Subject: Room-service robot for hotels

We build service robots and sell them through dealers, who also maintain them. Hotels want a robot that takes orders from reception to the room by itself, using the lifts. Please design one; we plan 1,000 a year.

It carries 15 kg and at least 35 litres. A meal box 240 x 240 x 150 mm high must go in through an opening no lower than 650 mm. The compartment opens by itself within 3 s, traps no fingers, and otherwise stays locked against a 100 N pull at the edge of whatever closes it. Spilt soup must not reach the electrics.

It shares lifts with guests, so keep it within 620 mm across and 1,150 mm high, turning on the spot. Two people must be able to lift it: 65 kg at most. It travels at 1 m/s on carpet and tile, takes 8 degree ramps and 10 mm sills, and runs 9 h. Our dock recharges it in 5 h. The dock has two contacts 80 mm apart, 152 mm above the floor, and gives 29.4 V at 8 A.

It must stop before open stairs from full speed, even with its computers hung. Staff must be able to push a dead robot away. Guests lean on things: it should stand and survive 150 N sideways at the top, and 200 N on the emergency stop.

Hotels sell advertising on a 21.5 inch portrait screen with VESA 100 mounting; guests use a 10.1 inch touchscreen. It should look like a page in uniform, with lights seen from all round.

Dealers have hand tools. The battery must come out without dismantling the body.

We assemble and wire in house, cut and bend sheet, and do light machining. Regular suppliers cover castings, plastics of all kinds, printed parts, extrusions, turned parts, rubber, springs, circuit boards and finishing.

---

## What corridors and guests ask

I allow 56 kg for the robot, so 71 kg loaded. An 8 degree ramp then asks 71 × 9.81 × sin 8° = 97 N, and about 21 N for rolling: 118 N. I size the axle's drop and the brakes for 10 degrees. The other hard cases are the pull on the door, the push at the top, the blow on the stop button, and stairs at 1 m/s.

## Choices that fix the layout

| Question | Taken | Rejected, and why |
|---|---|---|
| Where to drive | two wheels on the centre line, four castors | axle 150 mm further back: a 554 mm body sweeps 854 mm when turning |
| Wheel support | one sprung axle | fixed axle: at the foot of an 8 degree ramp the wheels hang 13 mm clear |
| Left and right wheel | joined, so the body can't roll on them | independent: castors 126 mm apart resist only 270 N × 0.063 m = 17 N m before the body leans on soft springs |
| Door drive | crank and link that lock in line | motor on the hinge: a 100 N pull puts 33 N m on a gearbox rated 3.5 |
| Structure | plates on posts, with thin shells | load-bearing shells: every opening would weaken the frame |

The base is round, 544 mm, or 554 over the bumper. The battery lies low between the wheels, the lidar looks through a slot above them, and the cargo sits higher up. The screen covers the back.

## Keeping two wheels on the floor

Each 170 mm hub motor hangs from an aluminium slider on two 12 mm rods. An 8 mm steel plate joins both sliders. The axle drops 18 mm and rises 8; the foot of a 10 degree ramp asks about 17.

Four springs press with 0.82 N/mm × 53.5 mm = 44 N each. With the axle's own 106 N, the wheels carry about 280 N and grip with 168 N at a friction of 0.6. At the foot of an 8 degree ramp the springs have relaxed, and 143 N remain against the 118 needed. That is 118 × 0.085 / 2 = 5.0 N m a motor, its rated torque; the peak is 12.

Soft springs leave the castors enough load for braking, 56 N m against 50 when empty, but climb sills less well. Step 2 at the end is to make up for that.

## Stopping before the stairs

Each motor has a spring-applied 6 N m brake. Together they pull with 141 N, so 71 kg stop from 1 m/s in 71 / (2 × 141) = 0.25 m. With delays I estimate 0.31 m. Two range sensors look down through the lidar slot and see the floor 470 mm ahead of the front castors. They act through the power board's controller, without the computers. Four cliff sensors watch the floor closer in.

For a dead robot, one quarter-turn handle behind the rear hatch opens both brakes by cable and stays there.

## A door that locks without a lock

The door turns on an upright shaft at its right edge. A 28 mm crank, a 286 mm link and a 30 mm lever swing it through 95 degrees. The crank turns 117 degrees at 60 degrees a second: 2 s. Shut, crank and link lie in line, so a pull on the door gives the motor no torque.

The pull acts 326 mm from the shaft: 32.6 N m, or 1.3 kN in the link. The shaft's 10 mm journal, cross-drilled 4 mm, sees about 280 MPa in shear. Tempered 42CrMo4 with 750 MPa yield bears about 430.

The foam seal has 7,500 mm² and pushes back with at most 5 kPa, or 37 N. A ring in the crank slips at 6 N m and protects the worm gear. The door's hinged edge is rounded about the pivot, to keep fingers out of the hinge gap.

## Goods above, spills below

A hood of 24 litres stands over a tub of 20, with two lift-out shelves between. The mouth is 274 x 176 mm and its sill lies at 735 mm. The tub's rim rises 6 mm round the hood's foot, so a spill runs inward. The floor falls 1.5 degrees to a plugged drain, whose hose ends under the base.

## Skeleton and skin

| Pieces | Material | Process and what it asks |
|---|---|---|
| Base plate, door levers | steel S235, 4 to 8 mm | laser-cut flat; fits reamed |
| Rail round the base | steel DC01, 1.5 mm | rolled, welded to the base plate; a supplier for both must still be found |
| Upper plates | aluminium 5052, 4 mm | laser-cut, tapped |
| Battery guard, trays, brackets | steel DC01, 2 mm | laser and bend; inner radius 2 mm |
| Baffle, battery drawer | aluminium 5052, 2 mm | laser and bend |
| Sliders, yokes, axle seats | aluminium 6061 | sawn bar, machined; bores in one set-up |
| Round posts | aluminium 6061 | turned, with centring spigots |
| Square posts | aluminium 6063 | sawn extrusion, pinned against turning |
| Guide rods | hardened shaft | cut, ends tapped |
| Shells, door, liner | ABS, 3 to 4 mm | moulded; draft, and 3° where mould halves shut on each other |
| Cap | PC-ABS, 3 mm | moulded |
| Light belts | PC | moulded |

At 1,000 a year I choose moulds for the skin because flanges, bosses and the door's fits come out in one piece. Thermoforming shapes only one face of a sheet, and these would have to be added. Large shells get 5.5 mm holes for M4 screws, since shrinkage moves them.

A 150 N push at the top bends each lower post with 37.5 N × 150 mm = 5.6 N m, at most about 8 MPa of the 170 that 6063-T6 bears. Behind the stop button a steel channel backs the 2 mm tray over a 56 mm span: 200 × 56 / 4 = 2.8 N m, about 72 MPa of DC01's 140.

## Power and leads

The pack holds 25.2 V × 25.6 Ah = 645 Wh. Hub motors, driver, computers, sensors, screens and castors are bought. Two trunks, power on the right and data on the left, rise behind the liner. Motor leads and brake cables have slack for the axle's 26 mm of travel.

## Building and mending it

The base is wired while open from above. Decks, lower shell, screen, tub, door, side shells and hood follow, then the door drive and cap. The battery drawer and hatch close the build.

For service a coin opens the hatch; once its key switch is unplugged, two plugs and two thumb screws free the battery. Once the leads between base and body are unplugged, four screws under the short posts release everything from the shoulder up.

## Against the brief

| Target | Verdict |
|---|---|
| To the room by itself, using lifts | not shown: sensors and router are fitted; route software and the link to each lift must be worked out |
| 620 mm across, 1,150 high, turns on the spot | met: 554 and 1,044 |
| 65 kg | nominal 50, about 56 by adding up the pieces; to be weighed |
| 15 kg, 35 litres, meal box, sill height | volume and sizes met: 44 litres, 274 x 176, 735 mm; shelf load to be tested |
| Opens in 3 s | met: 2 s |
| Fingers | hinge gap 3 mm shut; reversing force to be tested |
| 100 N pull | shaft holds; the motor shaft takes about half of the link's 1.3 kN, which its maker must confirm; to be tested |
| Spills | to be tested |
| 1 m/s | met: 112 rpm of the motor's 200 |
| 8 degree ramp | climbs by calculation, but at the motors' full rated torque, so with ballast step 1 needs stronger ones; at the crest the axle wants 13 mm and has 8, so the robot rocks. Downhill the brakes keep 141 − 97 = 44 N, or 0.8 m from 1 m/s: descents only at a crawl, which you have yet to agree to; to be tested |
| 10 mm sill | missed from rest, about 8 estimated; 10 needs a run-up |
| 9 h | 645 / 70 W = 9.2 h with a new, full pack; ageing soon uses up that 2%, so the pack must grow or the draw fall; to be tested |
| Dock, recharge in 5 h | contacts fit; 25.6 Ah / 6.9 A = 3.7 h, about 4 with the taper; to be tested, since the charging diodes take part of the dock's 29.4 V and the pack never quite fills; a low-loss transistor switch must replace them |
| Stairs | 310 mm of 470 by estimate; to be tested |
| Pushing it dead | brakes release by hand; to be tested |
| 150 N at the top | missed: a wheel lifts at about 78 N sideways, and the rear castors at about 55 N forward. The lower posts hold; the rest of the frame and the cap's fixing are to be tested |
| 200 N on the stop | missed: the tray holds, but 200 N × 0.42 m = 84 N m lifts the rear castors, which only about 56 N m hold down |
| Screens, uniform, lights | met: both screens; collar, buckle, lit belt and pods, and a lit ring round the base |
| Battery access, hand tools | met: a coin and thumb screws free the battery, hex keys and a pin spanner undo the shells |

Tipping is the price of the small base. Even about the rim of the base, 551 N × 0.265 m = 146 N m falls short of 150 N at 1 m. With guests beside it, that price is too high.

## Next steps

The model that follows doesn't have these changes yet. Both hold up its release, since they alter the base and its moulds.

1. To stand 150 N at the top and 200 N on the stop, the base must become wider, towards 620 mm, and flatter, with wheels, castors and rim further out, and the body sink with it, the mouth staying above 650 mm; ballast low down, within 65 kg, must supply what is still missing. Work this out for every direction, empty and loaded, then push-test it; it costs litres, ramp torque and braking distance, and from the lower slot the two range sensors must be aimed further ahead.
2. To climb 10 mm from rest it needs larger castors, and the base plate, which they raise, must let the axle rise 13 mm; that and the 18 mm drop must grow as the castors move out. Work out their size with the new weight, and whether they leave room for step 1, since they stand taller and swivel wider.

design.py (build123d, millimetres) builds the pieces and their assembly, and ends with product, the parts list, where each made piece names the folder of its shop programs. Its other words: bodies: what moves as one, the first standing still; joins: how the copies of a body hold; joints: a tree, each at 0 in the pose drawn; stops: copies that meet at the end of a range; loops: pins that close a linkage; couples: gears, screws, belts and cables; rolls: how it runs on the floor; springs: their two ends; cables: drawn only; order: each copy with the way it comes from, and how far; show: about six seconds of the product at work; along: threaded on before the wire is fixed; carries: the load of its use; yearly: how many are made in a year; spec: the ratings, loads, sizes and flows of such a product; drives: what moves each axis; tools: tool points with their payload. Part 1 of 5:

FILE: design.py
"""Hotel delivery robot. The front is -x, the robot's left is -y."""
import functools
import math

from build123d import *


# ================================================================ sizes of the skin
WALL, BIG_WALL = 3, 4  # of the shells and of the largest ones
BIG_ROUND = 1  # inside the corners of the largest; more would sink their outer edge
SEAM = 0.5  # between neighbouring shells
BODY_SEAM = 1  # between base and body, where the lengths of posts and lower shell add up
SHELL_HOLE = 5.5  # for M4 in the large shells, whose shrinkage moves their holes by up to 1
DRAFT = 1  # upright edges and recesses lean by this much
SHUT_OFF = 3  # and by this much round an opening where the mould's halves shut on each other
FAR = 400  # beyond everything, for cutting bodies
SIDES = (-1, 1)  # left, right
UP, DOWN = (Align.CENTER, Align.CENTER, Align.MIN), (Align.CENTER, Align.CENTER, Align.MAX)

SKIRT_Z, SKIRT_R = 50, 272  # lower rim
BUMPER_H, FLOOR_LIGHT_H = 8, 12  # dark band and lit ring under it
BUMPER_PROUD, RIM_GAP = 5, 1  # the band's stroke, and its gap under the rim
BUMPER_Z = SKIRT_Z - RIM_GAP - BUMPER_H
KNEE_Z, KNEE_R = 245, 267  # where the skirt begins to round in
SLOT_Z, SLOT_R, SLOT_H, SLOT_END = 308, 256, 36, 62  # lidar slot: floor, radius, height, x of its ends
SLOT_ROUND = 22  # only the upper corner of each end is round
BODY_Z, BODY_R = 374, 251  # seam between base and body
FLANGE_R, FLANGE_SIDE_R, SKIRT_SCREW_R, SHOULDER_SCREW_R = 222, 246, 241, 233  # inward flanges of skirt and shoulder
HATCH_W, HATCH_SCREW_Z = 288, 82
TONGUE_W, TONGUE_Z = 94, 362  # the hatch reaches up into the shoulder
HOOK_T, HOOK_H, HOOK_IN, HOOK_BACK = 3, 4, 4, BIG_WALL + 0.3  # its hook: thickness, height, in from its sides, behind its face
SHOULDER_LIP = (2.4, 4)  # centres the lower shell
DOCK_Z, DOCK_W, DOCK_H = 152, 150, 28  # slot for the charging contacts
KEY_Z, KEY_D = 116, 16  # key switch

BELT_Z, BELT_H, BELT_PROUD = 676, 20, 2
BELT_FOOT, BELT_ROUND, FLANGE_W = 2.5, 1, 11.5
TAPE_GAP, TAPE_BOW, TAPE_T, TAPE_WALL = 7, 5.4, 1.2, 2  # from the belt's band to its inner wall, which carries the LED tape
HIP = (184, 200, 199, 7)  # the lower shell under the belt: front, rear, half width, squareness of the front
CHEST = (187, 200, 202, 8.5)  # the upper shells at the belt
REAR_FULL, REAR_LEAN, CROWN = 5, 1.5, 0.06  # squareness and lean of the back, crown of the front
BACK = [(186, 440), (184, BELT_Z), (199, 1040)]  # x, z: where the shells meet the display housing
APRON_W = 280
GAP_LIP, GAP_LIP_X, APRON_LIP_X = [(160, 461), (144, 673)], 180, 203.2  # lips behind the lower shell's rear edges: y, z of the free edge; their fronts
BACK_LAND = [(160, BELT_Z + BELT_H), (147, 1014)]  # y, z: the side shells end blunt behind that seam
LUG_NOTCH_AT, LUG_NOTCH_WAYS = (-137, -139), (180, 236)  # a sector that ends the belt's inner wall square at the door's pivot
BELT_LAND = 5  # the belt's foot and inner wall end so much further in

CAP_PROUD = 2.5
CAP_RIM = [(-230, 960), (-179, 960), (-166, 940), (5, 983), (140, 1006), (250, 1021)]  # x, z of the cap's lower edge
ROOF_X, ROOF_Z, ROOF_SLOPE = -100, 1005, 9.5  # plane of the touchscreen, at its front edge
ROOF_FLAT, ROOF_DROP, CREST_X, CREST_R = 110, 25, 105, 180
BROW_X, BROW_SLOPE = -107, 24  # front facet
TOUCH_L, TOUCH_W, TOUCH_T, TOUCH_DEEP = 149, 229, 8, 10  # outline of a 10.1 inch 16:10 module
OBLONG_X, OBLONG_L, OBLONG_W, OBLONG_DEEP = 121, 196, 50, 3
CAMERA_RING, CAMERA_BARREL = (38, 2.5), 16  # ring of the ceiling camera, in the middle of the top window
MIC_X, MIC_PITCH = -140, 35
TOUCH_LEAD_XY, TOUCH_ROUND = (12, 50), 1.2  # its lead, and the fillet round the floor of its bay

FACE_TOP, FACE_H, FACE_W, FACE_TILT, FACE_FLARE = (206, 1014), 545, 300, 4, 14  # display housing
SCREEN_H, SCREEN_W, SCREEN_DOWN, SCREEN_DEEP = 476, 268, 40, 12
SCREEN_V = -SCREEN_DOWN - SCREEN_H / 2
STOP_V, STOP_H, STOP_W, STOP_TAPER = -593, 80, 82, 79  # red guard of the stop button

DOOR_Z, DOOR_PROUD, DOOR_GAP, DOOR_BACK = 699, 4, 4, -177
JAMB_GAP, LINTEL_GAP, PIPING_GAP = 3, 6, 1.5  # room for the door's swing, and more where its piping passes the jamb
LINTEL_TIP = (-184.8, -67)  # x, y of the inner face at the end of a side shell's lintel
DOOR_ROUND = 19  # its upright edges are round about the pivot, so the gap at the jamb admits no finger at any angle
DOOR_TOP = [(172, 924), (66, 945), (53, 935), (0, 938)]  # y, z of its upper edge
COLLAR_TOP, COLLAR_NECK, COLLAR_FOOT, COLLAR_Z, COLLAR_RIBS = 119, 66, 42, 748, 4  # half widths of the V trim
PIPING_H, PIPING_END = 7, 161  # its rim along the door's upper edge
BUCKLE_Z, BUCKLE_W, BUCKLE_H, BUCKLE_X = 690, 112, 64, -197
EYE_Z, EYE_W, EYE_H, EYE_LENS = 697, 92, 38, 12  # dark oval in the buckle, and the lens in it

POD_OUT = 252
POD_ROOT = [(-88, 944), (37, 986), (21, 826), (-66, 830)]  # x, z of its corners on the body
POD_FACE = [(-70, 894), (30, 928), (20, 829), (-58, 833)]
POD_LIP, POD_NOTCH_Z = 9, 884  # below this only the outer plate goes on
LENS_L, LENS_W = 88, 26
CORE_AT, CORE_L, CORE_H, CORE_DEEP = (-20, 859), 74, 47, 40  # dark speaker box in the pod

# ================================================================ sizes of catalogue units
# Twin-wheel castor
CASTOR_D = 75  # wheel diameter
CASTOR_W = 48  # width over both wheels
CASTOR_WW = 16  # width of one wheel
CASTOR_H = 96  # height from the floor to the face that seats on the product
CASTOR_OFF = 20  # axle's distance from the swivel axis
CASTOR_SEAT = 2  # thickness of the plate
CASTOR_RACE = 7  # height of the ball race under the plate
CASTOR_PLATE = 60  # side of the square plate
CASTOR_HX = 46  # spacing of the plate's holes, both ways
CASTOR_HOLE = 6  # screw holes in the plate
CASTOR_PIN = 10  # diameter of the swivel pin

# Linear ball bush LM12UU
BALL_BUSH_D = 21  # outer diameter
BALL_BUSH_L = 30  # length
BALL_BUSH_SPAN = 23  # over the retaining ring grooves
BALL_BUSH_GROOVE = (20, 1.3)  # their diameter and width

# Blind rivet nut M4
RIVET_NUT_HOLE = 6  # hole in the sheet
RIVET_NUT_HEAD = (9, 1)  # diameter and thickness
RIVET_NUT_L = 10  # under the head
RIVET_NUT_NECK = (4.7, 5.5)  # bore and length of the part that folds

# Knurled thumb screw M4
THUMB_L = 8  # under the collar
THUMB_COLLAR = (8, 6)  # diameter and height
THUMB_HEAD = (16, 3.5)  # diameter and height

# Hand release of a hub motor's brake
LEVER_RING = (76, 60, 4)  # outside, bore and thickness of its cam ring
LEVER_ARM = (70, 10)  # from the axle to the cable's eye, and width
LEVER_WAYS = (110, 90)  # where it points, with the brake working and released
ANCHOR = (14, 24, 68)  # the post for the cable's sheath: from x, to x, height of its hole over the axle

# Release handle for two Bowden cables
RELEASE = (50, 24, 46)  # case: length, width, height
RELEASE_AXIS = 26  # from its seat to the shaft
RELEASE_HANDLE = (50, 12, 8)  # reach, width, thickness
RELEASE_SHAFT = 10  # diameter
RELEASE_CRANK = (18, 4)  # two-ended, inside the case; it pulls both wires by 24: radius, thickness
RELEASE_PEG = (4, 14)  # stops: diameter, and how far along the handle they stand
RELEASE_TURN = 90  # from detent to detent

# Tubular crimp lug for 2.5 mm2, hole M4
TERMINAL_PALM = (8, 1.6)  # width and thickness
TERMINAL_TUBE = (4.2, 2.6)  # outside and inside
TERMINAL_L = 14  # from the hole to the tube's mouth

# Emergency stop button
ESTOP_D = 22  # threaded body in the hole
ESTOP_COLLAR = 29.5  # collar diameter
ESTOP_COLLAR_H = 11  # collar height
ESTOP_HEAD = 40  # mushroom head diameter
ESTOP_HEAD_H = 19  # head height
ESTOP_RISE = 39  # head's top above the panel
ESTOP_TRAVEL = 5  # travel to the latch
ESTOP_PANEL = 2  # panel thickness that it is drawn for
ESTOP_MAX_PANEL = 5  # thickest panel
ESTOP_NUT = 29  # fixing ring diameter
ESTOP_NUT_H = 6  # fixing ring height
ESTOP_DEEP = 47  # depth behind the panel's front
ESTOP_BLOCK_W = 10  # width of one contact block
ESTOP_BLOCK_L = 38  # length of the contact blocks
ESTOP_BLOCKS = 2  # contact blocks side by side
ESTOP_SCREW = 5.5  # head of a terminal screw, turned from behind

# Loudspeaker
SPEAKER_W = 40  # frame's width, both ways
SPEAKER_DEEP = 18  # depth behind the flange
SPEAKER_CUT = 37  # cut-out
SPEAKER_PITCH = 33  # between the screw holes, both ways
SPEAKER_HOLE = 3.2  # screw hole
SPEAKER_TRAY = 8  # basket depth
SPEAKER_MAG = 30  # magnet diameter
SPEAKER_MAG_T = 6  # magnet thickness
SPEAKER_MAG_ID = 14  # magnet's hole
SPEAKER_PLATE = 2  # thickness of each steel plate at the magnet

# Worm gear motor
WORM_BOX_L = 58  # gearbox length
WORM_BOX_W = 40  # gearbox width
WORM_BOX_H = 33  # gearbox height
WORM_END = 18  # from the shaft to the gearbox's far end
WORM_MOTOR = 31.5  # motor diameter
WORM_MOTOR_L = 52  # motor length
WORM_SHAFT = 8  # output shaft's diameter
WORM_OUT = 15  # shaft beyond the mounting face
WORM_FLAT = 7  # shaft across its flat
WORM_FLAT_L = 12  # length of the flat
WORM_BOSS = 13  # diameter of the bush round the shaft
WORM_BOSS_H = 1  # height of that bush
WORM_HX = 48  # fixing holes, along the gearbox
WORM_HY = 30  # fixing holes, across
WORM_SCREW = 4  # fixing thread, metric coarse
WORM_DEEP = 6  # depth of the thread

# ================================================================ sizes of the inside
PLATE, SHEET = 4, 2
EDGE_BREAK = 0.3  # brushed off the cut edges of rail and clamp plate, which are too long to tumble
WHEEL_D, WHEEL_W, TRACK = 170, 50, 430
AXLE_Z, AXLE_D, AXLE_FLATS = WHEEL_D / 2, 17, 14
BRAKE_D, BRAKE_L = 92, 20  # 6 N m in each hub motor; 71 kg on 10 degrees ask 5.1
BRAKE_Y = (TRACK - WHEEL_W - BRAKE_L) / 2 - 2
RELEASE_X = 212  # the brakes' release hangs under the mid deck, behind the hatch
CASTOR_XY = [(a * 191, s * 63) for a in SIDES for s in SIDES]  # as far fore and aft as they can swivel; the drive wheels hold it up sideways
RAIL_R, RAIL_T, RAIL_Z = 266, 1.5, 24  # steel hoop behind bumper, floor light and skirt; its lower edge is the skid against tipping
RAIL_LEAD_WAY, RAIL_LEAD_D, RAIL_LEAD_BORE = 240, 14, 10  # the leads of bumper and floor light pass a grommet here
BASE_Z, BASE_R = CASTOR_H + PLATE, RAIL_R - RAIL_T  # each plate's z is that of its top
MID_Z, MID_R = SLOT_Z - BIG_WALL, 249
DECK_Z, DECK_R = BODY_Z - BIG_WALL, 244
WAIST_Z = BELT_Z - WALL
TOP_Z = 946
PILLAR_D, PILLAR_XY = 20, [(x, y) for x in (-135, 135) for y in (-150, 150)]
STUB_D, STUB_XY = 16, [(x, s * y) for x, y in ((-55, 95), (140, 120)) for s in SIDES]
POST, POST_Y, LOWER_POST_X, UPPER_POST_X = 20, 175, 60, 95
LOWER_POST_XY = [(a * LOWER_POST_X, s * POST_Y) for s in SIDES for a in SIDES]
UPPER_POST_XY = [(a * UPPER_POST_X, s * POST_Y) for s in SIDES for a in SIDES]
SHELL_SCREW_Z = (725, 910)
THREAD_DEEP = 20
SPIGOT, SPIGOT_HOLE = (10, 3.5), 10.1  # round posts are centred in their plates
FRAME_PIN, FRAME_PIN_Y, FRAME_PIN_OUT, FRAME_PIN_HOLE = (3, 10), 7, 3, 3.1  # square posts are pinned to theirs
CLINCH = (5.4, 7.9, 2)  # self-clinching nut M4: hole, body, height
CLINCH_POST, CLINCH_STUD = (4.2, 10), (3, 10)  # self-clinching standoff and stud M3: hole, length

# The clamp plate joins both sliders into one sprung axle: it follows the floor up and down, but the body can't roll on it.
GUIDE_X, GUIDE_Y, GUIDE_D, SPIGOT_H = 52, 150, 12, 6
DROOP, RING_T, WASHER_T = 18, 3, 2.5  # the foot of a 10 degree ramp asks 17
BUFFER, BUFFER_XY = (30, 10), [(-30, s * 85) for s in SIDES]
BUSH_FLANGE, BUSH_PRESS = 1, 0.09
RING = (GUIDE_D + 6.2, GUIDE_D + 0.1)
SLIDER_L, SLIDER_W, SLIDER_H, SLIDER_FLOOR, YOKE_H, YOKE_SCREW_X = 136, 30, 80, 3, 18, 22
SPACER_D, SPACER_WALL, SPACER_L = 20, 2, SLIDER_H - SLIDER_FLOOR - 2 * BALL_BUSH_L
SLIDER_Z = BASE_Z + RING_T + DROOP
SPRING_Z = SLIDER_Z + SLIDER_H + WASHER_T
YOKE_Z = MID_Z - PLATE - YOKE_H
ROD_WASHER = (18, 6.4, 1.6)
# With the axle's weight, 140 N a wheel: the tyres grip with 168 N, more than the brakes' 141, and the empty robot keeps 275 N on its castors.
# Both brakes pitch it with 50 N m against 56 that hold the rear castors down, and with a full shelf 62 against 83. It reverses only to dock, at 0.2 m/s.
SPRING_D, SPRING_WIRE, SPRING_COILS, SPRING_FREE = 20, 1.6, 13, 132
SEAT_L, SEAT_SCREW_X, SEAT_PINCH, SEAT_KEY, CLAMP_T, BEAM_X = 50, 16, 0.2, 2, 8, (-50, -10)
CLAMP_Z = AXLE_Z - AXLE_FLATS / 2
BUMP = BASE_Z - PLATE - CLAMP_Z - BUFFER[1]

# The pack lies in a drawer that slides out through the hatch. The guard is a tunnel over it, and carries the base's electrics on its outside.
PACK, PACK_X, PACK_ROOM = (240, 180, 89), 25, 2
PACK_Z, PACK_FRONT, PACK_REAR = BASE_Z + SHEET, PACK_X - PACK[0] / 2, PACK_X + PACK[0] / 2
PAD, PAD_T, PAD_ROOM = (120, 24, 4), 6, 4  # foam that presses the pack against the drawer's ears, free and as fitted
DRAWER_HALF, DRAWER_SIDE, DRAWER_END = PACK[1] / 2 + 0.5, 18, 32  # inside its sides; height of the sides, and of front, ears and tabs
DRAWER_EAR, DRAWER_TAB, DRAWER_WING, RELIEF = (60, 84), (14, 56), (214, 232, 108), 4  # ears and tabs: from y, to y; wings: from x, to x, half width
DRAWER_XY = [(223, s * 98) for s in SIDES]
GUARD_X, GUARD_HALF, GUARD_FOOT = (-103, 212), 96, 21  # its ends, and half its width over the walls
GUARD_Z = PACK_Z + PACK[2] + PACK_ROOM + SHEET
GUARD_XY = [(x, s * 108) for x in (-85, 195) for s in SIDES]
GUARD_VENT, GUARD_VENT_AT = (80, 50), (-40, 150)  # in each wall: x, z
WALL_Z, COMPUTER_X, DRIVER_X, CONVERTER_X = 155, -35, 125, {"12 V": 60, "5 V": 160}
LIDAR_X, LIDAR, LIDAR_Z = -205, 60, 258
BAFFLE_NOSE, BAFFLE_WING, BAFFLE_FOOT = (-168, 30), 245, 10
BAFFLE_XY = [(-115, s * 45) for s in SIDES]
CARRIER_X, CARRIER_T, CARRIER_W, CARRIER_H = 250, 10, 160, 74
CARRIER_SCREWS = [(s * 35, 122) for s in SIDES]  # y, z
CONTACT_Y, CONTACT_L, CONTACT_H, CONTACT_SCREWS, CONTACT_TAB, TERMINAL_Z = 40, 56, 16, 42, 14, 181
FAN, FAN_T, FAN_HOLES = 60, 15, 50
FAN_AT = [(-200, 0, BASE_Z), (60, 0, DECK_Z)]
CLIFF, CLIFF_R = (16, 20, 10), 244
CLIFF_WAYS = {"front": 180, "left": 225, "right": 135, "rear": 0}
CLIFF_LEAD_XY = [(-200, -130), (-125, -189), (-125, 189), (200, -130)]  # their grommets
# Two range sensors on the upper deck look down through the lidar slot, at the floor 470 ahead of the front castors; loaded, the robot stops from 1 m/s in 310.
EDGE, EDGE_WAYS, EDGE_TILT, EDGE_BACK, EDGE_SCREWS = (35, 21, 13), {"left": 197, "right": 163}, 38, (170, 21), 28  # its back: radius, and height over the deck
EDGE_FOOT, EDGE_HOLES, EDGE_WINDOW, EDGE_WINDOW_R = 134, [(-141, s * 10) for s in SIDES], (28, 26), 200
GROMMET_D, GROMMET_BORE, OVAL_L = 20, 14, 36  # every lead passes with its plug on
TRUNK_XY = [(182, s * 70) for s in SIDES]  # data on the left, power on the right
LEAD_XY, CAMERA_LEAD_XY = [(88, s * 140) for s in SIDES], (-150, -172)
DROP_XY = [(-20, s * 180) for s in SIDES]  # leads to the pods and the belt pass the top plate here

TUB = (-143, 161, 153)  # front, rear, half width, outside, at the rim
LIP_NOTCH_D, LIP_NOTCH_XY = 20, [(184, s * 150) for s in SIDES]  # in the waist plate, for the lower shell's lips
TUB_GAP = 2  # the waist plate clears the fillet under the tub's rim
HOOD = (-152, 168, 160)
TUB_DEEP, HOOD_Z, LINER_R, HOOD_R, LINER_DRAFT = 232, 926, 22, 12, 0.55
UPSTAND_T, UPSTAND_H, UPSTAND_GAP = 1.5, 6, 0.3  # the tub's rim stands round the hood's foot, and higher than the shelf, so that a spill can only run inward
DRAIN_XY, FLOOR_FALL, DRAIN_SPOUT = (-118, 0), 1.5, (10.2, 6.6, 18)  # the tub's floor falls to a spout: outside, bore, length
DRAIN_Z = WAIST_Z - TUB_DEEP
HOSE, HOSE_Z, HOSE_CLIP = (13, 10), (80, DRAIN_Z - 2), (14.2, 6)  # it ends under the base plate
LINER_XY = [(a * 28, s * 169) for a in SIDES for s in SIDES]
MOUTH_W, MOUTH_Z = 274, (735, 911)  # all that the door's pivot, the buckle and the lintel leave
# The door's seal is of soft open-cell polyurethane foam, 5 kPa at most at 40 percent (ISO 3386)
SEAL_X, SEAL_W, SEAL_T = HOOD[0] - 0.5, 8, 8  # the shut door squeezes it to 5.5
SEAL_SIZE = (MOUTH_W + 2 * SEAL_W + 1, MOUTH_Z[1] - MOUTH_Z[0] + 2 * SEAL_W + 1)
PLUG_D = 10  # holes in the hood, through which the side shells and the display are unscrewed
SHELF, SHELF_LEDGE, SHELF_SEAM, SHELF_RIB = (310, 155.5), 7, 1, 15  # each of its two halves; its rim stands in by the ledge, and less at the seam
MODULE, DISPLAY_SOCKET = (288, 497, 14), (-62, 170)
TRAY_W, TRAY_V, TRAY_Y, VESA = 270, (-8, -540), 110, 100
TRAY_DEEP = SCREEN_DEEP + MODULE[2]
COVER_BOSSES = [(s * TRAY_Y, v) for s in SIDES for v in (-17, -533)]
ANGLE_W, ANGLE_FOOT, ANGLE_LEG, ANGLE_HOLE = 24, 24, 30, (15, 20)
PROP_HALF, PROP_X, PROP_Z = 29, (170, 216), (396, 440)  # a channel on the upper deck backs the tray on both sides of the stop button
PROP_XY = [(x, s * 18) for x in (178, 208) for s in SIDES]

# The door drive is a toggle: shut, crank and link lie in line against a stop, which squeezes the seal and locks the door.
# Shaft, pins, lever and link bear 100 N at the door's edge, 32 N m. In between the ends, a ring in the crank slips at 6 N m.
PIVOT, DOOR_OPEN = (-170, 154), 95
SHAFT_D, JOURNAL_D, DOOR_BUSH_L, CROSS_PIN = 12, 10, 7, (4, 18)
LUG_LIFT, LUG_XY = 10, [(-142, 176), (-116, 174)]
LUG_Z = WAIST_Z + LUG_LIFT + PLATE
STIFFENER_X, STIFFENER_T, STIFFENER_Z = -161, 3, (703, 921)
KNUCKLE_Z, KNUCKLE_H, KNUCKLE_L, KNUCKLE_SCREW_Y = (734, 890), 20, 300, (120, 60, -30, -120)  # square bars, right across the door
DOOR_BOSSES = [(s * 92, z) for s in SIDES for z in (772, 872)]
ARM_Z, ARM_T, ARM_W = TOP_Z + 1.5, 8, 13  # of lever and crank
LEVER_R, LEVER_SHUT, CRANK_R = 30, 70, 28  # shut, the link's eye clears the cap's corner however its pin is turned
LINK_L, LINK_WAY, LINK_T, LINK_W = 286, -54, 5, 15
PIN_D, PIN_L, PIN_HEAD, PIN_THROW = 9, 5.4, (14, 2.5), 0.7  # eccentric link pins with hexagon heads: turning them sets the squeeze of the seal
CLUTCH_RING, CLUTCH_COLLAR, CLUTCH_BORE_L = (20, 18), (22, 11), 13
STOP_HEAD, STOP_R = 10, 25  # cap screws that stop lever and crank
MOTOR_Z, MOTOR_HOLES = 970, [(x, y) for x in (-35, 13) for y in (-15, 15)]
MOTOR_FOOT = [(-72, s * 30) for s in SIDES]
BRACKET_X = -168  # upright of the buckle's bracket
BUCKLE_BOSSES = [(s * 34, 695) for s in SIDES]
POD_BOSSES, POD_PIN, POD_PIN_L = [(-58, 928), (15, 950)], (-25, 963), 2
CORE_BOSSES, LAMP_Z, SPEAKER_LEAD_Z = [(s * 18, 29) for s in SIDES], 931, 842
CORE_SCREWS = [(CORE_AT[0] + x, CORE_AT[1] + z) for x, z in CORE_BOSSES]
# The cap is unscrewed from outside, under the top window; its front is pressed onto a ball stud.
CAP_POSTS, CAP_POST_L, WELL_D = [(OBLONG_X, s * 66) for s in SIDES], 80, 15
BALL_XY, BALL_D, BALL_NECK, BALL_HOLE, BALL_LIFT = (-80, 0), 7.5, 6, 10, 30
BALL_Z = TOP_Z + BALL_LIFT
CAP_WELLS = [(*BALL_XY, BALL_Z + 4)] + [(*at, TOP_Z + CAP_POST_L) for at in CAP_POSTS]

BOARD_T, BOARD_LIFT = 1.6, 8
POWER_BOARD, POWER_AT = (140, 180), (140, 0)
BODY_BOARD, BODY_AT = (100, 70), (45, 125)
# The keyed sockets of both boards stand upright; two take the same plug only where their pins are alike.
POWER_PLUGS = {"battery": (58, -44), "drive": (58, 44), "charge": (16, -70), "key": (-7, -48), "stop": (16, 73), "release": (62, 68), "12 V": (-36, -68), "5 V": (-26, 58),
               "trunk": (42, 74), "computer": (-63, -15), "left brake": (-62, -72), "right brake": (-62, 72), "floor light": (-62, -59), "bumper": (-62, -47),
               "base fan": (-62, -35), "left cliff": (-62, 14), "front cliff": (-62, 28), "right cliff": (-62, 42), "rear cliff": (-62, 56),
               "left edge": (-36, -84), "right edge": (-42, 84), "deck fan": (-22, 84), "router": (-8, -84)}
POWER_PEGS, BODY_PEGS = {"key": (2, 0), "5 V": (3, 0), "trunk": (5, 180)}, {"trunk": (5, -90), "door": (2, 0)}  # shrouded JST VH sockets have a peg: pins, turn
BODY_PLUGS = {"trunk": (42, 0), "link": (-42, 0), "door": (28, -27), "shut": (8, -28), "open": (-8, -28),
              "left lamp": (-28, 28), "right lamp": (-14, 28), "left belt": (0, 28), "right belt": (14, 28)}
# Bought boxes: length, width, height; each has a lug at both ends of its length.
DRIVER, COMPUTER, CONVERTER, ROUTER, PLAYER = (150, 97, 31), (150, 110, 46), (70, 50, 22), (90, 60, 26), (110, 70, 20)
LUG = 6  # from such a box to its screws
ROUTER_AT, PLAYER_AT = (-70, 0), (-100, -92)
# The depth camera looks down, and sees the floor from 0.8 m ahead of the skirt: stairs, feet and trays, in time to steer round them.
DEPTH_CAMERA, DEPTH_TILT, DEPTH_BACK, DEPTH_SCREWS = (90, 14, 24), 25, (-159, 18), 45  # its back: x, and height over the top plate
DEPTH_X, DEPTH_EAR, DEPTH_XY = -184, (48, 62), [(-165, s * 55) for s in SIDES]  # the bracket's ears carry the window
AERIAL_XY = [(135, -140), (135, -88), (135, 140)]


# ================================================================ helpers
def tan(angle):
    return math.tan(math.radians(angle))


def polar(r, angle):
    return Vector(r, 0).rotate(Axis.Z, angle)


def grid(length, width):
    return [(a * length / 2, b * width / 2) for a in SIDES for b in SIDES]


def moved(points, at, turn=0):
    """A hole pattern, turned and set down."""
    return [Vector(p).rotate(Axis.Z, turn) + Vector(at[0], at[1]) for p in points]


def circles(d, points):
    """Holes for a sketch."""
    return [Face(Wire.make_circle(d / 2, Plane(Vector(p)))) for p in points]


def ovals(points):
    """Holes of the oval grommets, for a sketch."""
    with BuildSketch(mode=Mode.PRIVATE) as holes:
        with Locations(points):
            SlotOverall(OVAL_L, GROMMET_D, rotation=90)
    return holes.sketch.faces()


def board_holes(size):
    """One in each corner, and one in the middle of each side that is over 150 long."""
    return grid(size[0] - 10, size[1] - 10) + [(s * (size[0] / 2 - 5), 0) for s in SIDES if size[1] > 150]


def lugs(size):
    return [(s * (size[0] / 2 + LUG), 0) for s in SIDES]


def level(z):
    return Plane.XY.offset(z)


def across(x):
    """The plane at x, seen from behind: its coordinates are y and z."""
    return Plane.YZ.offset(x)


def beside(y):
    """The plane at y, seen from the left: its coordinates are x and z."""
    return Plane.XZ.offset(-y)


def sloped(x, z, angle):
    """A plane that rises to the rear."""
    return Plane(Location((x, 0, z), (0, -angle, 0)))


def above(plane):
    """All that lies on the side of a plane's normal."""
    return Solid.make_box(3000, 3000, 1500, Plane(plane.from_local_coords((-1500, -1500, 0)), plane.x_dir, plane.z_dir))


def below(plane):
    return above(plane.offset(-1500))


def outline(plane, points):
    return Wire.make_polygon([plane.from_local_coords(p) for p in points])


def prism(plane, points, start=-FAR, end=FAR):
    """A polygon on a plane, drawn out from start to end along the plane's normal."""
    return Solid.extrude(Face(outline(plane.offset(start), points)), plane.z_dir * (end - start))


def shrunk(points, inset):
    """A polygon with each side moved in; it runs anticlockwise."""
    points, out = [Vector(p) for p in points], []
    for a, p, b in zip(points[-1:] + points, points, points[1:] + points[:1]):
        m, n = ((v - u).normalized().rotate(Axis.Z, 90) for u, v in ((a, p), (p, b)))
        out.append(p + (m + n) * (inset / (1 + m.dot(n))))
    return out


def oblong(plane, at, length, width, radius):
    """A rectangle with round corners, as a wire."""
    face = Face.make_rect(length, width)
    return (plane.location * Location(at) * face.fillet_2d(radius, face.vertices())).outer_wire()


def drafted(plane, at, length, width, radius, start, end, draft=DRAFT):
    """A rounded block of these sizes at start, which narrows toward end."""
    less = abs(end - start) * tan(draft)
    return Solid.make_loft([oblong(plane.offset(start), at, length, width, radius),
                            oblong(plane.offset(end), at, length - 2 * less, width - 2 * less, radius - less)], ruled=True)


def oval(x0, x1, z, width, height):
    """An elliptic block along x, of these sizes at x0, which narrows toward x1."""
    sizes = ((x0, 0), (x1, abs(x1 - x0) * tan(2 * DRAFT)))
    return Solid.make_loft([Wire([Edge.make_ellipse(width / 2 - less, height / 2 - less, Plane((x, 0, z), (0, 1, 0), (1, 0, 0)))]) for x, less in sizes], ruled=True)


def eased(body, radius, way=(0, 0, 1)):
    """A body with a fillet round the face that lies farthest that way."""
    return body.solid().fillet(radius, body.faces().sort_by(Axis((0, 0, 0), way))[-1].edges())


def inside_corners(part):
    """The edges at which two faces meet in a sharp hollow corner."""
    normals, corners = {}, ShapeList()
    for face in part.faces():
        for edge in face.edges():
            normal = face.normal_at(edge @ 0.5)
            if normals.setdefault(edge, normal).cross(normal).dot(edge % 0.5) > 0.5:
                corners.append(edge)
    return corners


def pin(start, way, length, d):
    return Solid.make_cylinder(d / 2, length, Plane(start, z_dir=way))


def boss(tip, way, length, d):
    """A drafted post, from its tip to its root."""
    return Solid.make_cone(d / 2, d / 2 + length * tan(0.75), length, Plane(tip, z_dir=way))


def screw_boss(tip, way, length, d=6, pilot=2.4):
    """A boss for a tapping screw, cored right down to the wall that it stands on."""
    return boss(tip, way, length, d) - Solid.make_cone(pilot / 2, pilot / 2 - length * tan(0.55), length, Plane(tip, z_dir=way))


def strip(plane, points, thickness=SHEET):
    """Section of a bent sheet with its middle on these points; the inner radius is one thickness."""
    points, edges, ends = [Vector(p) for p in points], [], []
    ways = [(b - a).normalized() for a, b in zip(points, points[1:])]
    for side in SIDES:
        normals = [w.rotate(Axis.Z, 90) * (side * thickness / 2) for w in ways]
        here = first = points[0] + normals[0]
        for p, u, v, m, n in zip(points[1:], ways, ways[1:], normals, normals[1:]):
            setback = 1.5 * thickness * tan(u.get_angle(v) / 2)
            start, end = p - u * setback + m, p + v * setback + n
            edges += [Edge.make_line(here, start), Edge.make_tangent_arc(start, u, end)]
            here = end
        ends.append((first, points[-1] + normals[-1]))
        edges.append(Edge.make_line(here, ends[-1][1]))
    return plane.location * Face(Wire(edges + [Edge.make_line(a, b) for a, b in zip(*ends)]))


def drill(d, points, plane=Plane.XY, depth=FAR):
    """Bodies of holes: through, or so deep under the plane."""
    start = plane if depth < FAR else plane.offset(FAR / 2)
    return [pin(start.from_local_coords(p), -plane.z_dir, depth, d) for p in points]


# ================================================================ the skin
def squircle(angle, front, rear, half, full):
    """Radius of the body's section: nearly square with a slight crown in front, rounder behind."""
    way = polar(1, angle)
    radius = lambda depth, n: (abs(way.X / depth) ** n + abs(way.Y / half) ** n) ** (-1 / n)
    if way.X > 0:
        return radius(rear, REAR_FULL)
    return radius(front, full) + (radius(front, 2) - radius(front, full)) * CROWN * way.X ** 4


def upper_radius(angle, z):
    front, rear, half, full = CHEST
    return squircle(angle, front, rear + (z - BELT_Z) * tan(REAR_LEAN), half, full)


def lower_radius(angle, z):
    """The round base flows into the square waist."""
    t = min(max((z - BODY_Z) / (BELT_Z - BODY_Z), 0), 1)
    blend = t * t * (3 - 2 * t)
    round_r, square_r = BODY_R - (z - BODY_Z) * tan(0.6), squircle(angle, *HIP) + (BELT_Z - z) * tan(0.6)
    return round_r + (square_r - round_r) * blend


def belt_radius(angle, z):
    return upper_radius(angle, BELT_Z) + BELT_PROUD + (BELT_Z + BELT_H - z) * tan(DRAFT)


def cap_radius(angle, z):
    return upper_radius(angle, 1010) + CAP_PROUD - (z - 960) * tan(DRAFT)


def skin_point(radius, angle, z, inset=0):
    """A point of the skin, or inset behind it."""
    along = (polar(radius(angle + 0.1, z), angle + 0.1) - polar(radius(angle - 0.1, z), angle - 0.1)).normalized()
    return polar(radius(angle, z), angle) + Vector(-along.Y, along.X) * inset + Vector(0, 0, z)


@functools.cache
def lofted(radius, heights, inset):
    rings = [[skin_point(radius, a, z, inset) for a in range(0, 360, 5)] for z in heights]
    wires = [Wire([Edge.make_spline(ring, periodic=True, parameters=list(range(len(ring) + 1)))]) for ring in rings]
    return Solid.make_loft(wires, ruled=len(heights) == 2)


def upper_body(inset=0):
    return lofted(upper_radius, (630, 1080), inset)


def lower_body(inset=0):
    return lofted(lower_radius, tuple(range(BODY_Z - 60, BELT_Z + 70, 30)), inset)


def belt_body(inset=0):
    return lofted(belt_radius, (BELT_Z - 50, BELT_Z + 70), inset)


def skirt_body(inset=0):
    lean = Vector(KNEE_R - SKIRT_R, 0, KNEE_Z - SKIRT_Z).normalized()
    foot, knee, top = Vector(SKIRT_R - inset, 0, SKIRT_Z) - lean * 45, Vector(KNEE_R - inset, 0, KNEE_Z), Vector(SLOT_R - inset * 0.75, 0, SLOT_Z - inset)
    edges = [Edge.make_tangent_arc(knee, lean, top), *Wire.make_polygon([top, (0, 0, top.Z), (0, 0, foot.Z), foot, knee], close=False).edges()]
    return Solid.revolve(Face(Wire(edges)), 360, Axis.Z).rotate(Axis.Z, 90)


def shoulder_body(inset=0):
    foot = SLOT_Z - 45
    radius = lambda z: BODY_R + 1.5 - inset + (BODY_Z - z) * tan(2.5)
    return Solid.make_cone(radius(foot), radius(BODY_Z - inset), BODY_Z - inset - foot, level(foot))


def roof_height(x, y):
    ridge = ROOF_Z + (x - ROOF_X) * tan(ROOF_SLOPE) - max(x - CREST_X, 0) ** 2 / (2 * CREST_R)
    drop = ROOF_DROP * (1 - 0.5 * (max(x - CREST_X, 0) / 100) ** 2)
    return ridge - drop * (max(abs(y) - ROOF_FLAT, 0) / (CHEST[2] - ROOF_FLAT)) ** 1.5


ROOF = sloped(ROOF_X, ROOF_Z, ROOF_SLOPE)
BROW = sloped(BROW_X, roof_height(BROW_X, 0), BROW_SLOPE)
CREST = sloped(OBLONG_X, roof_height(OBLONG_X, 0), ROOF_SLOPE - math.degrees((OBLONG_X - CREST_X) / CREST_R))
FACE = Plane((FACE_TOP[0], 0, FACE_TOP[1]), (0, 1, 0), (1, 0, tan(FACE_TILT)))  # x across, y up the display, z outward
TOUCH_X = ROOF.from_local_coords((TOUCH_L / 2, 0, -TOUCH_DEEP / 2)).X


@functools.cache
def cap_body(inset=0):
    ribs = []
    for x in range(-225, 245, 20):
        arch = [Vector(x, y, roof_height(x, y) - inset) for y in range(-216, 217, 18)]
        feet = [arch[-1], Vector(x, 216, 880), Vector(x, -216, 880), arch[0]]
        ribs.append(Wire([Edge.make_spline(arch, parameters=list(range(len(arch)))), *Wire.make_polygon(feet, close=False).edges()]))
    dome = (lofted(cap_radius, (900, 1080), inset) & Solid.make_loft(ribs)).cut(above(BROW.offset(-inset)))
    grow = 2 * inset + 2
    screen_bay = drafted(Plane.XY, (TOUCH_X, 0), TOUCH_L + grow, TOUCH_W + grow, 4 + inset, 980, 1060, -DRAFT) & above(ROOF.offset(-TOUCH_DEEP - inset))
    window_bay = drafted(Plane.XY, (OBLONG_X, 0), OBLONG_W + grow - 1, OBLONG_L + grow - 1, OBLONG_W / 2 + inset, 1025, 1060, -DRAFT) & above(CREST.offset(-OBLONG_DEEP - inset))
    return dome.cut(eased(screen_bay, TOUCH_ROUND + inset, (0, 0, -1)), window_bay)


def over_rim(drop=0, side=0):
    """All above the cap's lower edge; for a side shell, that edge has draft."""
    edge = lambda y, rise: outline(beside(y), [(x, z - drop + rise) for x, z in CAP_RIM] + [(CAP_RIM[-1][0], 1200), (CAP_RIM[0][0], 1200)])
    halves = [Solid.make_loft([edge(s * 300, -100 * tan(0.6)), edge(0, 200 * tan(0.6))], ruled=True) for s in ([side] if side else SIDES)]
    return halves[0] if side else halves[0].fuse(halves[1])


def behind(shift=0):
    """All behind the seam between the shells and the display housing."""
    line = [(BACK[0][0], 250), *BACK, (BACK[-1][0], 1150)]
    return prism(Plane.XZ, [(x + shift, z) for x, z in line] + [(FAR, 1150), (FAR, 250)])


def back_land(grow=0):
    """What is taken off the left shell's rear edge, where its wall would run out to a feather."""
    (y0, z0), (y1, z1) = BACK_LAND
    return prism(Plane.YZ, [(-y0 - grow, 600), (-y0 - grow, z0), (-y1 - grow, z1), (-y1 - grow, 1100), (0, 1100), (0, 600)], 150, FAR)


def wedge(inset=0):
    """The display housing, in the coordinates of its face."""
    def ring(w):
        top, foot = -inset - w * tan(DRAFT), -FACE_H + inset + w * tan(FACE_TILT)
        return oblong(level(w), (0, (top + foot) / 2), FACE_W - 2 * inset - 2 * w * tan(FACE_FLARE), top - foot, 6 - inset)
    return Solid.make_loft([ring(-inset), ring(-100)], ruled=True)


def screen_recess(grow, deep):
    return drafted(Plane.XY, (0, SCREEN_V), SCREEN_W + 2 * grow, SCREEN_H + 2 * grow, 1.5 + grow, -deep, 60, -2 * DRAFT)


def stop_cup(grow, start, end):
    """The trapezoid round the stop button, in the coordinates of the display's face."""
    def ring(w):
        narrow = STOP_W / 2 - STOP_H / tan(STOP_TAPER)
        corners = [(-STOP_W / 2, -STOP_H / 2), (STOP_W / 2, -STOP_H / 2), (narrow, STOP_H / 2), (-narrow, STOP_H / 2)]
        face = Face(outline(Plane((0, STOP_V, w)), shrunk(corners, -grow - w * tan(SHUT_OFF))))
        return face.fillet_2d(7 + grow, face.vertices()).outer_wire()
    return Solid.make_loft([ring(start), ring(end)], ruled=True)


def door_outline(inset=0):
    half = DOOR_TOP[0][0]
    return shrunk([(half, DOOR_Z), *DOOR_TOP, *[(-y, z) for y, z in DOOR_TOP[-2::-1]], (-half, DOOR_Z)], inset)


def door_corner(side, inset):
    """What the round takes off an upright edge of the door."""
    x, y = PIVOT[0], side * PIVOT[1]
    beyond = prism(Plane.XY, [(x, y), (x, y + side * 40), (x - 40, y + side * 40), (x - 40, y + side * 12)], 600, 1000)
    return beyond - Solid.make_cylinder(DOOR_ROUND - inset, 600, Plane((x, y, 500)))


@functools.cache
def door_body(inset=0):
    block = Solid.make_loft([outline(across(DOOR_BACK + x), door_outline(inset - x * tan(DRAFT))) for x in (10, -30)], ruled=True)
    notch = oval(DOOR_BACK - 32, DOOR_BACK + 12, BUCKLE_Z, BUCKLE_W + 9 + 2 * inset, BUCKLE_H + 7 + 2 * inset)
    return (upper_body(inset - DOOR_PROUD) & block).cut(notch, *[door_corner(s, inset) for s in SIDES])


def door_way(grow=0):
    """The opening that the left shell leaves for door and camera."""
    (jamb, low), (tip, high) = DOOR_TOP[:2]
    step = low - PIPING_H - grow
    jamb, low, high = jamb + JAMB_GAP + grow, low + LINTEL_GAP + grow + 1.5, high + LINTEL_GAP + grow
    return prism(Plane.YZ, [(-jamb, 600), (-jamb, step - 4), (-jamb - PIPING_GAP, step), (-jamb - PIPING_GAP, low), (-tip - grow, high), (-tip - grow - 1, 1080), (20, 1080), (20, 600)], -FAR, -100)


def pod_facet(k):
    """The plane of a wall of the left pod: top, rear, bottom, front."""
    a, b = (Vector(x, -POD_OUT, z) for x, z in (POD_FACE[k], POD_FACE[(k + 1) % 4]))
    root = sum((Vector(x, -CHEST[2], z) for x, z in (POD_ROOT[k], POD_ROOT[(k + 1) % 4])), Vector()) / 2
    return Plane((a + b) / 2, b - a, (b - a).cross(root - a))


def pod_body(inset=0):
    block = Solid.make_box(400, 80 - inset, 400, Plane((-220, inset - POD_OUT, 700)))
    return block.cut(*[above(pod_facet(k).offset(-inset)) for k in range(4)])


def pod_notch(grow=0):
    lip, top = POD_LIP - POD_OUT - grow, POD_NOTCH_Z + grow
    return prism(Plane.YZ, [(lip, 700), (lip, top), (lip + 90, top + 90 * tan(3)), (lip + 90, 700)])


LENS = pod_facet(0).shift_origin(pod_facet(0).from_local_coords((0, LENS_W / 2 + 9)))


def pod_window(grow=0):
    at = LENS.origin
    plane = Plane((at.X, at.Y, at.Z), LENS.x_dir, (0, -1, 0))
    return drafted(plane, (0, 0), LENS_L - 28 + 2 * grow, 9 + 2 * grow, 2 + grow, -14, 45, -2 * DRAFT)


def liner_block(plan, radius, inset, start, end, draft=LINER_DRAFT):
    front, rear, half = plan
    return drafted(Plane.XY, ((front + rear) / 2, 0), rear - front - 2 * inset, 2 * (half - inset), radius - inset, start, end, draft)


TUB_FLOOR = sloped(DRAIN_XY[0], DRAIN_Z, FLOOR_FALL)


def tub_body(inset=0):
    body = (liner_block(TUB, LINER_R, inset, BELT_Z + 1, DRAIN_Z - 10) & above(TUB_FLOOR.offset(inset))).solid()
    return body.fillet(12 - inset, body.faces().sort_by(Axis.Z)[0].edges())


def hood_body(inset=0):
    body = liner_block(HOOD, HOOD_R, inset, BELT_Z - 1, HOOD_Z - inset)
    return body.fillet(6 - inset, body.faces().sort_by(Axis.Z)[-1].edges())


def hood_mouth(grow=0):
    return drafted(Plane.YZ, (0, sum(MOUTH_Z) / 2), MOUTH_W + 2 * grow, MOUTH_Z[1] - MOUTH_Z[0] + 2 * grow, 12 + grow, HOOD[0] + 15, HOOD[0] - 70, -DRAFT)


def dock_slot(grow=0):
    return drafted(Plane.YZ, (0, DOCK_Z), DOCK_W + 2 * grow, DOCK_H + 2 * grow, 3 + grow, 245, 340, -DRAFT)


def key_hole():
    return boss((260, 0, KEY_Z), (1, 0, 0), 80, KEY_D + 0.2)


HATCH_SEAT_X = SKIRT_R - 1.5  # spot face for the hatch's screw


def screw_hole():
    return boss((260, 0, HATCH_SCREW_Z), (1, 0, 0), 20, 4.4).fuse(boss((HATCH_SEAT_X, 0, HATCH_SCREW_Z), (1, 0, 0), 60, 10.5))


def tongue_zone(grow=0, top=TONGUE_Z):
    """The part of the shoulder's ring that belongs to the hatch."""
    foot = SLOT_Z - 20
    return drafted(Plane.XY, (SLOT_R, 0), 70, TONGUE_W + 2 * grow + 2 * (TONGUE_Z - foot) * tan(SHUT_OFF), 6, foot, top + grow, SHUT_OFF)


def hatch_zone(grow=0):
    """The part of the skirt that is the hatch; its edges are radial."""
    angle = math.degrees(math.asin(HATCH_W / 2 / KNEE_R))
    sector = lambda z: outline(level(z), shrunk([(0, 0), polar(600, -angle), polar(600, angle)], (z - KNEE_Z) * tan(SHUT_OFF) - grow))
    return Solid.make_loft([sector(0), sector(FAR)], ruled=True)


def lidar_notch(grow=0):
    return Solid.make_box(100, LIDAR + 4 + 2 * grow, 40, Plane((LIDAR_X - LIDAR / 2 - 2 - grow, -LIDAR / 2 - 2 - grow, SLOT_Z - 20)))


def lidar_slot(grow=0):
    top = SLOT_Z + SLOT_H + grow
    with BuildSketch(Plane.XZ.offset(-FAR), mode=Mode.PRIVATE) as side:
        Polygon((-FAR, 250), (SLOT_END + 6 + grow, 250), (SLOT_END + grow, top), (-FAR, top), align=None)
        fillet(side.vertices().group_by(Axis.Y)[-1].sort_by(Axis.X)[-1], SLOT_ROUND + grow)
    return Solid.extrude(side.sketch.face(), (0, -2 * FAR, 0))


def rear_gap(grow=0):
    """What the lower shell leaves free for apron and display housing."""
    half, corner = APRON_W / 2 + SEAM + grow, FACE.from_local_coords((0, -FACE_H))
    ledge = [(x, corner.Z - 2 * SEAM - grow + (x - corner.X) * tan(2 * FACE_TILT)) for x in (BACK[0][0] - SEAM - grow, FAR)]
    apron = prism(Plane.YZ, [(-half + 1, 300), (half - 1, 300), (half + 3, 800), (-half - 3, 800)], 100, FAR)
    return apron.fuse(prism(Plane.XZ, [*ledge, (FAR, 800), (BACK[1][0] - 2.5 - grow, 800)]))


def gap_lips(grow=0):
    """Inside the lower shell, a lip along each edge of that gap grows toward the top, so that its free edge leans."""
    (y0, z0), (y1, z1) = GAP_LIP
    beyond = lambda x, z, lean: prism(Plane.XZ, [(x + grow + (z - h) * tan(lean), h) for h in (300, 700)] + [(FAR, 700), (FAR, 300)])
    edge = [(y0 + grow + (h - z0) * (y1 - y0) / (z1 - z0), h) for h in (250, 750)]
    between = prism(Plane.YZ, edge + [(-y, h) for y, h in edge[::-1]], 0, 2 * FAR)
    return beyond(APRON_LIP_X, BODY_Z, SHUT_OFF).fuse(beyond(GAP_LIP_X, z1, DRAFT) - between)


SKIRT_XY = [polar(SKIRT_SCREW_R, a) for a in (42, 145, 215, 318)]
SHOULDER_XY = [polar(SHOULDER_SCREW_R, a) for a in (45, 135, 225, 315)]
BELT_XY = [Vector(p.X, s * p.Y) for s in SIDES for p in (skin_point(lower_radius, a, BELT_Z, 17) for a in (52, 90, 150))]


# ================================================================ shells and trims
@functools.cache
def skirt_ring():
    with BuildPart() as ring:
        add(skirt_body() & above(level(SKIRT_Z)))
        fillet(ring.edges().group_by(Axis.Z)[-1], 2.5)
        add(eased(skirt_body(BIG_WALL), BIG_ROUND), mode=Mode.SUBTRACT)
        with BuildSketch(level(SLOT_Z)):
            Ellipse(FLANGE_R, FLANGE_SIDE_R)
        extrude(amount=-BIG_WALL, mode=Mode.SUBTRACT)
        add(drill(SHELL_HOLE, SKIRT_XY, level(SLOT_Z), 6), mode=Mode.SUBTRACT)
    return ring.part


def make_skirt():
    with BuildPart() as skirt:
        add(skirt_ring())
        add([hatch_zone(SEAM), lidar_notch()], mode=Mode.SUBTRACT)
    return skirt.part


def make_hatch():
    """It hooks behind the shoulder and swings shut, against the mid deck's rim and the rail."""
    with BuildPart() as hatch:
        add(skirt_ring() & hatch_zone(-SEAM))
        add(shoulder_body() & tongue_zone() & above(level(SLOT_Z - BIG_WALL)))
        add(shoulder_body(BIG_WALL), mode=Mode.SUBTRACT)
        web = shoulder_body(BIG_WALL / 2) & above(level(TONGUE_Z - HOOK_T)) & below(level(TONGUE_Z))
        lip = shoulder_body(HOOK_BACK) & above(level(TONGUE_Z - HOOK_T))
        add(web.fuse(lip).cut(shoulder_body(HOOK_BACK + HOOK_T)) & tongue_zone(-HOOK_IN, TONGUE_Z + HOOK_H + HOOK_IN))
        ribs = [drafted(Plane.XY, (MID_R + 5.4, 0), 10, 2.4, 1, SLOT_Z, MID_Z - 12, 0.6).rotate(Axis.Z, s * 26) for s in SIDES]
        add([rib & skirt_body(BIG_WALL / 2).fuse(shoulder_body(BIG_WALL / 2)) for rib in ribs])
        add([dock_slot(), key_hole(), screw_hole()], mode=Mode.SUBTRACT)
    return hatch.part

def make_shoulder():
    (wall, high), lean = SHOULDER_LIP, SHOULDER_LIP[1] * tan(2 * DRAFT)
    outside = BODY_R - BIG_WALL - 0.4
    with BuildPart() as shoulder:
        add(shoulder_body() & above(level(SLOT_Z + SEAM)))
        fillet(shoulder.edges().group_by(Axis.Z)[-1], 1.5)
        add([eased(shoulder_body(BIG_WALL), BIG_ROUND), lidar_slot(), tongue_zone(SEAM)], mode=Mode.SUBTRACT)
        with BuildSketch(Plane.XZ):
            Polygon((outside - wall, BODY_Z), (outside, BODY_Z), (outside - 4 * lean, BODY_Z + high), (outside - wall + lean, BODY_Z + high), align=None)
        revolve(axis=Axis.Z)
        add(drill(2 * FLANGE_R, [(0, 0)], level(BODY_Z)) + drill(SHELL_HOLE, SHOULDER_XY, level(BODY_Z), 6), mode=Mode.SUBTRACT)
    return shoulder.part


def waist_opening(inset):
    """The room inside the flanges at the belt, less the ears for their screws."""
    with BuildPart() as opening:
        extrude(Face(Wire([Edge.make_spline([skin_point(lower_radius, a, BELT_Z, inset) - Vector(0, 0, 10) for a in range(0, 360, 5)], periodic=True)])), 20, dir=(0, 0, 1))
        add(drill(14, BELT_XY, level(BELT_Z)), mode=Mode.SUBTRACT)
    return opening.part


def make_lower_shell():
    with BuildPart() as shell:
        add(lower_body().cut(above(level(BELT_Z)), below(level(BODY_Z + BODY_SEAM))))
        add(eased(lower_body(BIG_WALL) & below(level(WAIST_Z)), BIG_ROUND) - gap_lips(), mode=Mode.SUBTRACT)
        add(waist_opening(FLANGE_W), mode=Mode.SUBTRACT)
        add(rear_gap(), mode=Mode.SUBTRACT)
        add(drill(SHELL_HOLE, BELT_XY, level(BELT_Z + 1), 5), mode=Mode.SUBTRACT)
    return shell.part


def groove_radius(angle, z):
    return upper_radius(angle, BELT_Z) + BELT_PROUD - 2.5 - (BELT_Z + BELT_H - z) * tan(DRAFT)


def belt_room(inset=0):
    return lofted(groove_radius, (BELT_Z + BELT_FOOT, BELT_Z + 70), inset)


PIVOT_WAY = math.degrees(math.atan2(PIVOT[1], PIVOT[0]))


def tape_radius(angle, z):
    """Outer face of the belt's inner wall; it bows out round the door's pivot."""
    bow = TAPE_BOW * math.exp(-((abs((angle + 180) % 360 - 180) - PIVOT_WAY) / 16) ** 2)
    return groove_radius(angle, BELT_Z + BELT_H / 2) - TAPE_GAP + bow - (z - BELT_Z - BELT_H / 2) * tan(DRAFT)


def tape_back_radius(angle, z):
    return tape_radius(angle, 2 * BELT_Z + BELT_H - z)


def belt_span(end):
    return Solid.make_box(FAR + end, 250, 60, Plane((-FAR, -250 - BUCKLE_W / 2 - 2 * SEAM, BELT_Z - 20)))


def tape_wall():
    """It is notched for the door's pivot lug and for the tape's lead."""
    heights = (BELT_Z + 1, BELT_Z + BELT_H - 2)
    wall = lofted(tape_radius, heights, 0).cut(lofted(tape_back_radius, (BELT_Z, BELT_Z + BELT_H), TAPE_WALL))
    sector = moved([(0, 0), *[polar(80, way) for way in LUG_NOTCH_WAYS]], LUG_NOTCH_AT)
    notches = [Solid.make_loft([outline(level(BELT_Z + z), shrunk(sector, -z * tan(DRAFT))) for z in (0, BELT_H)], ruled=True),
               boss((DROP_XY[0][0], TAPE_GAP - CHEST[2], BELT_Z), (0, 0, 1), BELT_H, 14)]
    return wall.cut(*notches) & belt_span(BACK[1][0] - 5).translate((0, -2, 0))


@functools.cache
def make_left_belt():
    with BuildPart() as belt:
        add(belt_body().cut(above(level(BELT_Z + BELT_H)), below(level(BELT_Z))) & belt_span(BACK[1][0] - 3))
        add(belt_room(), mode=Mode.SUBTRACT)
        add(waist_opening(FLANGE_W), mode=Mode.SUBTRACT)
        add(tape_wall())
        add([back_land(-BELT_LAND), *drill(SHELL_HOLE, BELT_XY, level(BELT_Z + 5), 8)], mode=Mode.SUBTRACT)
        roots = lambda: inside_corners(belt.part).filter_by(lambda edge: edge.length > BELT_H).sort_by(SortBy.LENGTH)
        fillet(roots()[-1], BELT_ROUND)  # behind the band
        fillet(roots(), TAPE_WALL / 4)
    return belt.part


def make_right_belt():
    return mirror(make_left_belt(), Plane.XZ)


def shell_foot():
    """All below a side shell's lower edge, which has draft."""
    z = BELT_Z + BELT_H + SEAM
    return prism(Plane.YZ, [(-300, z + 150 * tan(0.6)), (-50, z - 100 * tan(0.6)), (50, z - 100 * tan(0.6)), (50, 500), (-300, 500)])


def shell_room(grow=0):
    """The inside of the left shell; behind the lintel it is a leaning flat, so that the lintel grows toward its root."""
    tip, way = Vector(LINTEL_TIP) - Vector(grow, 0), polar(1, SHUT_OFF - 90)
    block = lambda length, depth: prism(Plane.XY, [tip + way * along + Vector(x, 0) for along, x in ((-40, 0), (length, 0), (length, depth), (-40, depth))], 900, 1100)
    return (upper_body(WALL - grow) - block(110, -20)) + block(50, 20)


@functools.cache
def make_left_shell():
    inside, post_face = WALL - CHEST[2], -POST_Y - POST / 2
    posts = [(a * UPPER_POST_X, z) for a in SIDES for z in SHELL_SCREW_Z]
    with BuildPart() as shell:
        add(upper_body().cut(shell_room()) & above(beside(-50)))
        add([door_way(), shell_foot()], mode=Mode.SUBTRACT)
        add(over_rim(SEAM, -1), mode=Mode.SUBTRACT)
        add([behind(-SEAM), back_land()], mode=Mode.SUBTRACT)
        add([screw_boss((x, post_face, z), (0, -1, 0), post_face - inside + 0.8, 7, 2.8) for x, z in posts])
        add(drill(3.4, POD_BOSSES + CORE_SCREWS, beside(-CHEST[2] - 1), 6), mode=Mode.SUBTRACT)
        add(drill(2.7, [POD_PIN], beside(-CHEST[2] - 1), 6), mode=Mode.SUBTRACT)
        add(drill(7, [(CORE_AT[0], z) for z in (SPEAKER_LEAD_Z, LAMP_Z)], beside(-CHEST[2] - 1), 6), mode=Mode.SUBTRACT)  # leads of speaker and lamp
    return shell.part


def make_right_shell():
    return mirror(make_left_shell(), Plane.XZ)


def apron_zone():
    return Solid.make_box(200, APRON_W, 104, Plane((150, -APRON_W / 2, BODY_Z + BODY_SEAM)))


def make_rear_cover():
    """Display housing and apron, in the coordinates of the display's face."""
    local = FACE.to_local_coords
    with BuildPart() as cover:
        add(wedge())
        fillet(cover.faces().sort_by(Axis.Z)[-1].edges(), 2)
        add(local(behind()), mode=Mode.INTERSECT)
        add(local(lower_body() & apron_zone()))
        fillet(inside_corners(cover.part).sort_by(SortBy.LENGTH)[-1], BIG_ROUND)  # under the housing, where the apron hangs
        add(wedge(BIG_WALL), mode=Mode.SUBTRACT)
        add(local(lower_body(BIG_WALL) & below(level(BODY_Z + 112))), mode=Mode.SUBTRACT)
        add(screen_recess(BIG_WALL, SCREEN_DEEP) & below(level(-1)))
        fillet(inside_corners(cover.part).filter_by_position(Axis.Y, 1 - FACE_H, 0), BIG_ROUND)  # behind the bezel
        add([screen_recess(0, SCREEN_DEEP + 1), stop_cup(SEAM, -40, 20)], mode=Mode.SUBTRACT)
        add([screw_boss((u, v, -TRAY_DEEP), (0, 0, 1), TRAY_DEEP - 2) for u, v in COVER_BOSSES])
    return cover.part


def make_stop_guard():
    with BuildPart() as guard:
        add(eased(stop_cup(0, -TRAY_DEEP, 2), 1.5 * SHEET, (0, 0, -1)))
        add(eased(stop_cup(-SHEET, SHEET - TRAY_DEEP, 5), SHEET / 2, (0, 0, -1)), mode=Mode.SUBTRACT)
        add(drill(22.5, [(0, STOP_V)]), mode=Mode.SUBTRACT)  # 22 mm panel hole, IEC 60947-5-1
    return guard.part


def cap_wells(grow, floor):
    """Sinks for the cap's ball stud and screws, under the touchscreen and the top window."""
    return [boss((x, y, z + floor), (0, 0, 1), 25, WELL_D + 2 * grow) for x, y, z in CAP_WELLS]


def make_cap():
    with BuildPart() as cap:
        add(cap_body() & over_rim())
        add(cap_body(WALL).cut(*cap_wells(2.5, 0)), mode=Mode.SUBTRACT)
        fillet([e for e in inside_corners(cap.part) if e.center().X < OBLONG_X - OBLONG_W or e.length > OBLONG_L], WALL / 2)  # behind the rim and round the touchscreen's bay
        add(cap_wells(0, WALL), mode=Mode.SUBTRACT)
        add(drill(4.5, CAP_POSTS, level(1000)) + drill(BALL_HOLE, [BALL_XY], level(1000)), mode=Mode.SUBTRACT)
        add(drill(3.5, [(MIC_X, (k - 1.5) * MIC_PITCH) for k in range(4)], level(1000)), mode=Mode.SUBTRACT)  # microphones
        add(drill(CAMERA_BARREL + 1.5, [(OBLONG_X, 0), TOUCH_LEAD_XY], level(1000)), mode=Mode.SUBTRACT)  # ceiling camera, touchscreen's lead
    return cap.part


def make_top_window():
    with BuildPart() as window:
        with BuildSketch():
            SlotOverall(OBLONG_L, OBLONG_W, rotation=90)
            Circle(CAMERA_BARREL / 2 + 0.4, mode=Mode.SUBTRACT)
        extrude(amount=SHEET)
    return window.part


def make_door():
    tip = STIFFENER_X
    with BuildPart() as door:
        add(door_body() & below(across(DOOR_BACK)))
        add(door_body(WALL), mode=Mode.SUBTRACT)
        fillet(inside_corners(door.part), WALL / 2)
        add([screw_boss((tip, y, z), (-1, 0, 0), tip + CHEST[0] + 1.5) for y, z in DOOR_BOSSES])
    return door.part


def collar_band(side, start, end):
    """Part of one lapel, between two fractions of its width."""
    top, over = DOOR_TOP[1][1], lambda a, b, t: side * (a + (b - a) * t)
    corners = [(over(COLLAR_TOP + 5, COLLAR_NECK, start), top), (over(COLLAR_TOP + 5, COLLAR_NECK, end), top),
               (over(COLLAR_FOOT, -COLLAR_FOOT, end), COLLAR_Z - 1), (over(COLLAR_FOOT, -COLLAR_FOOT, start), COLLAR_Z - 1)]
    return prism(Plane.YZ, corners, -FAR, -100)
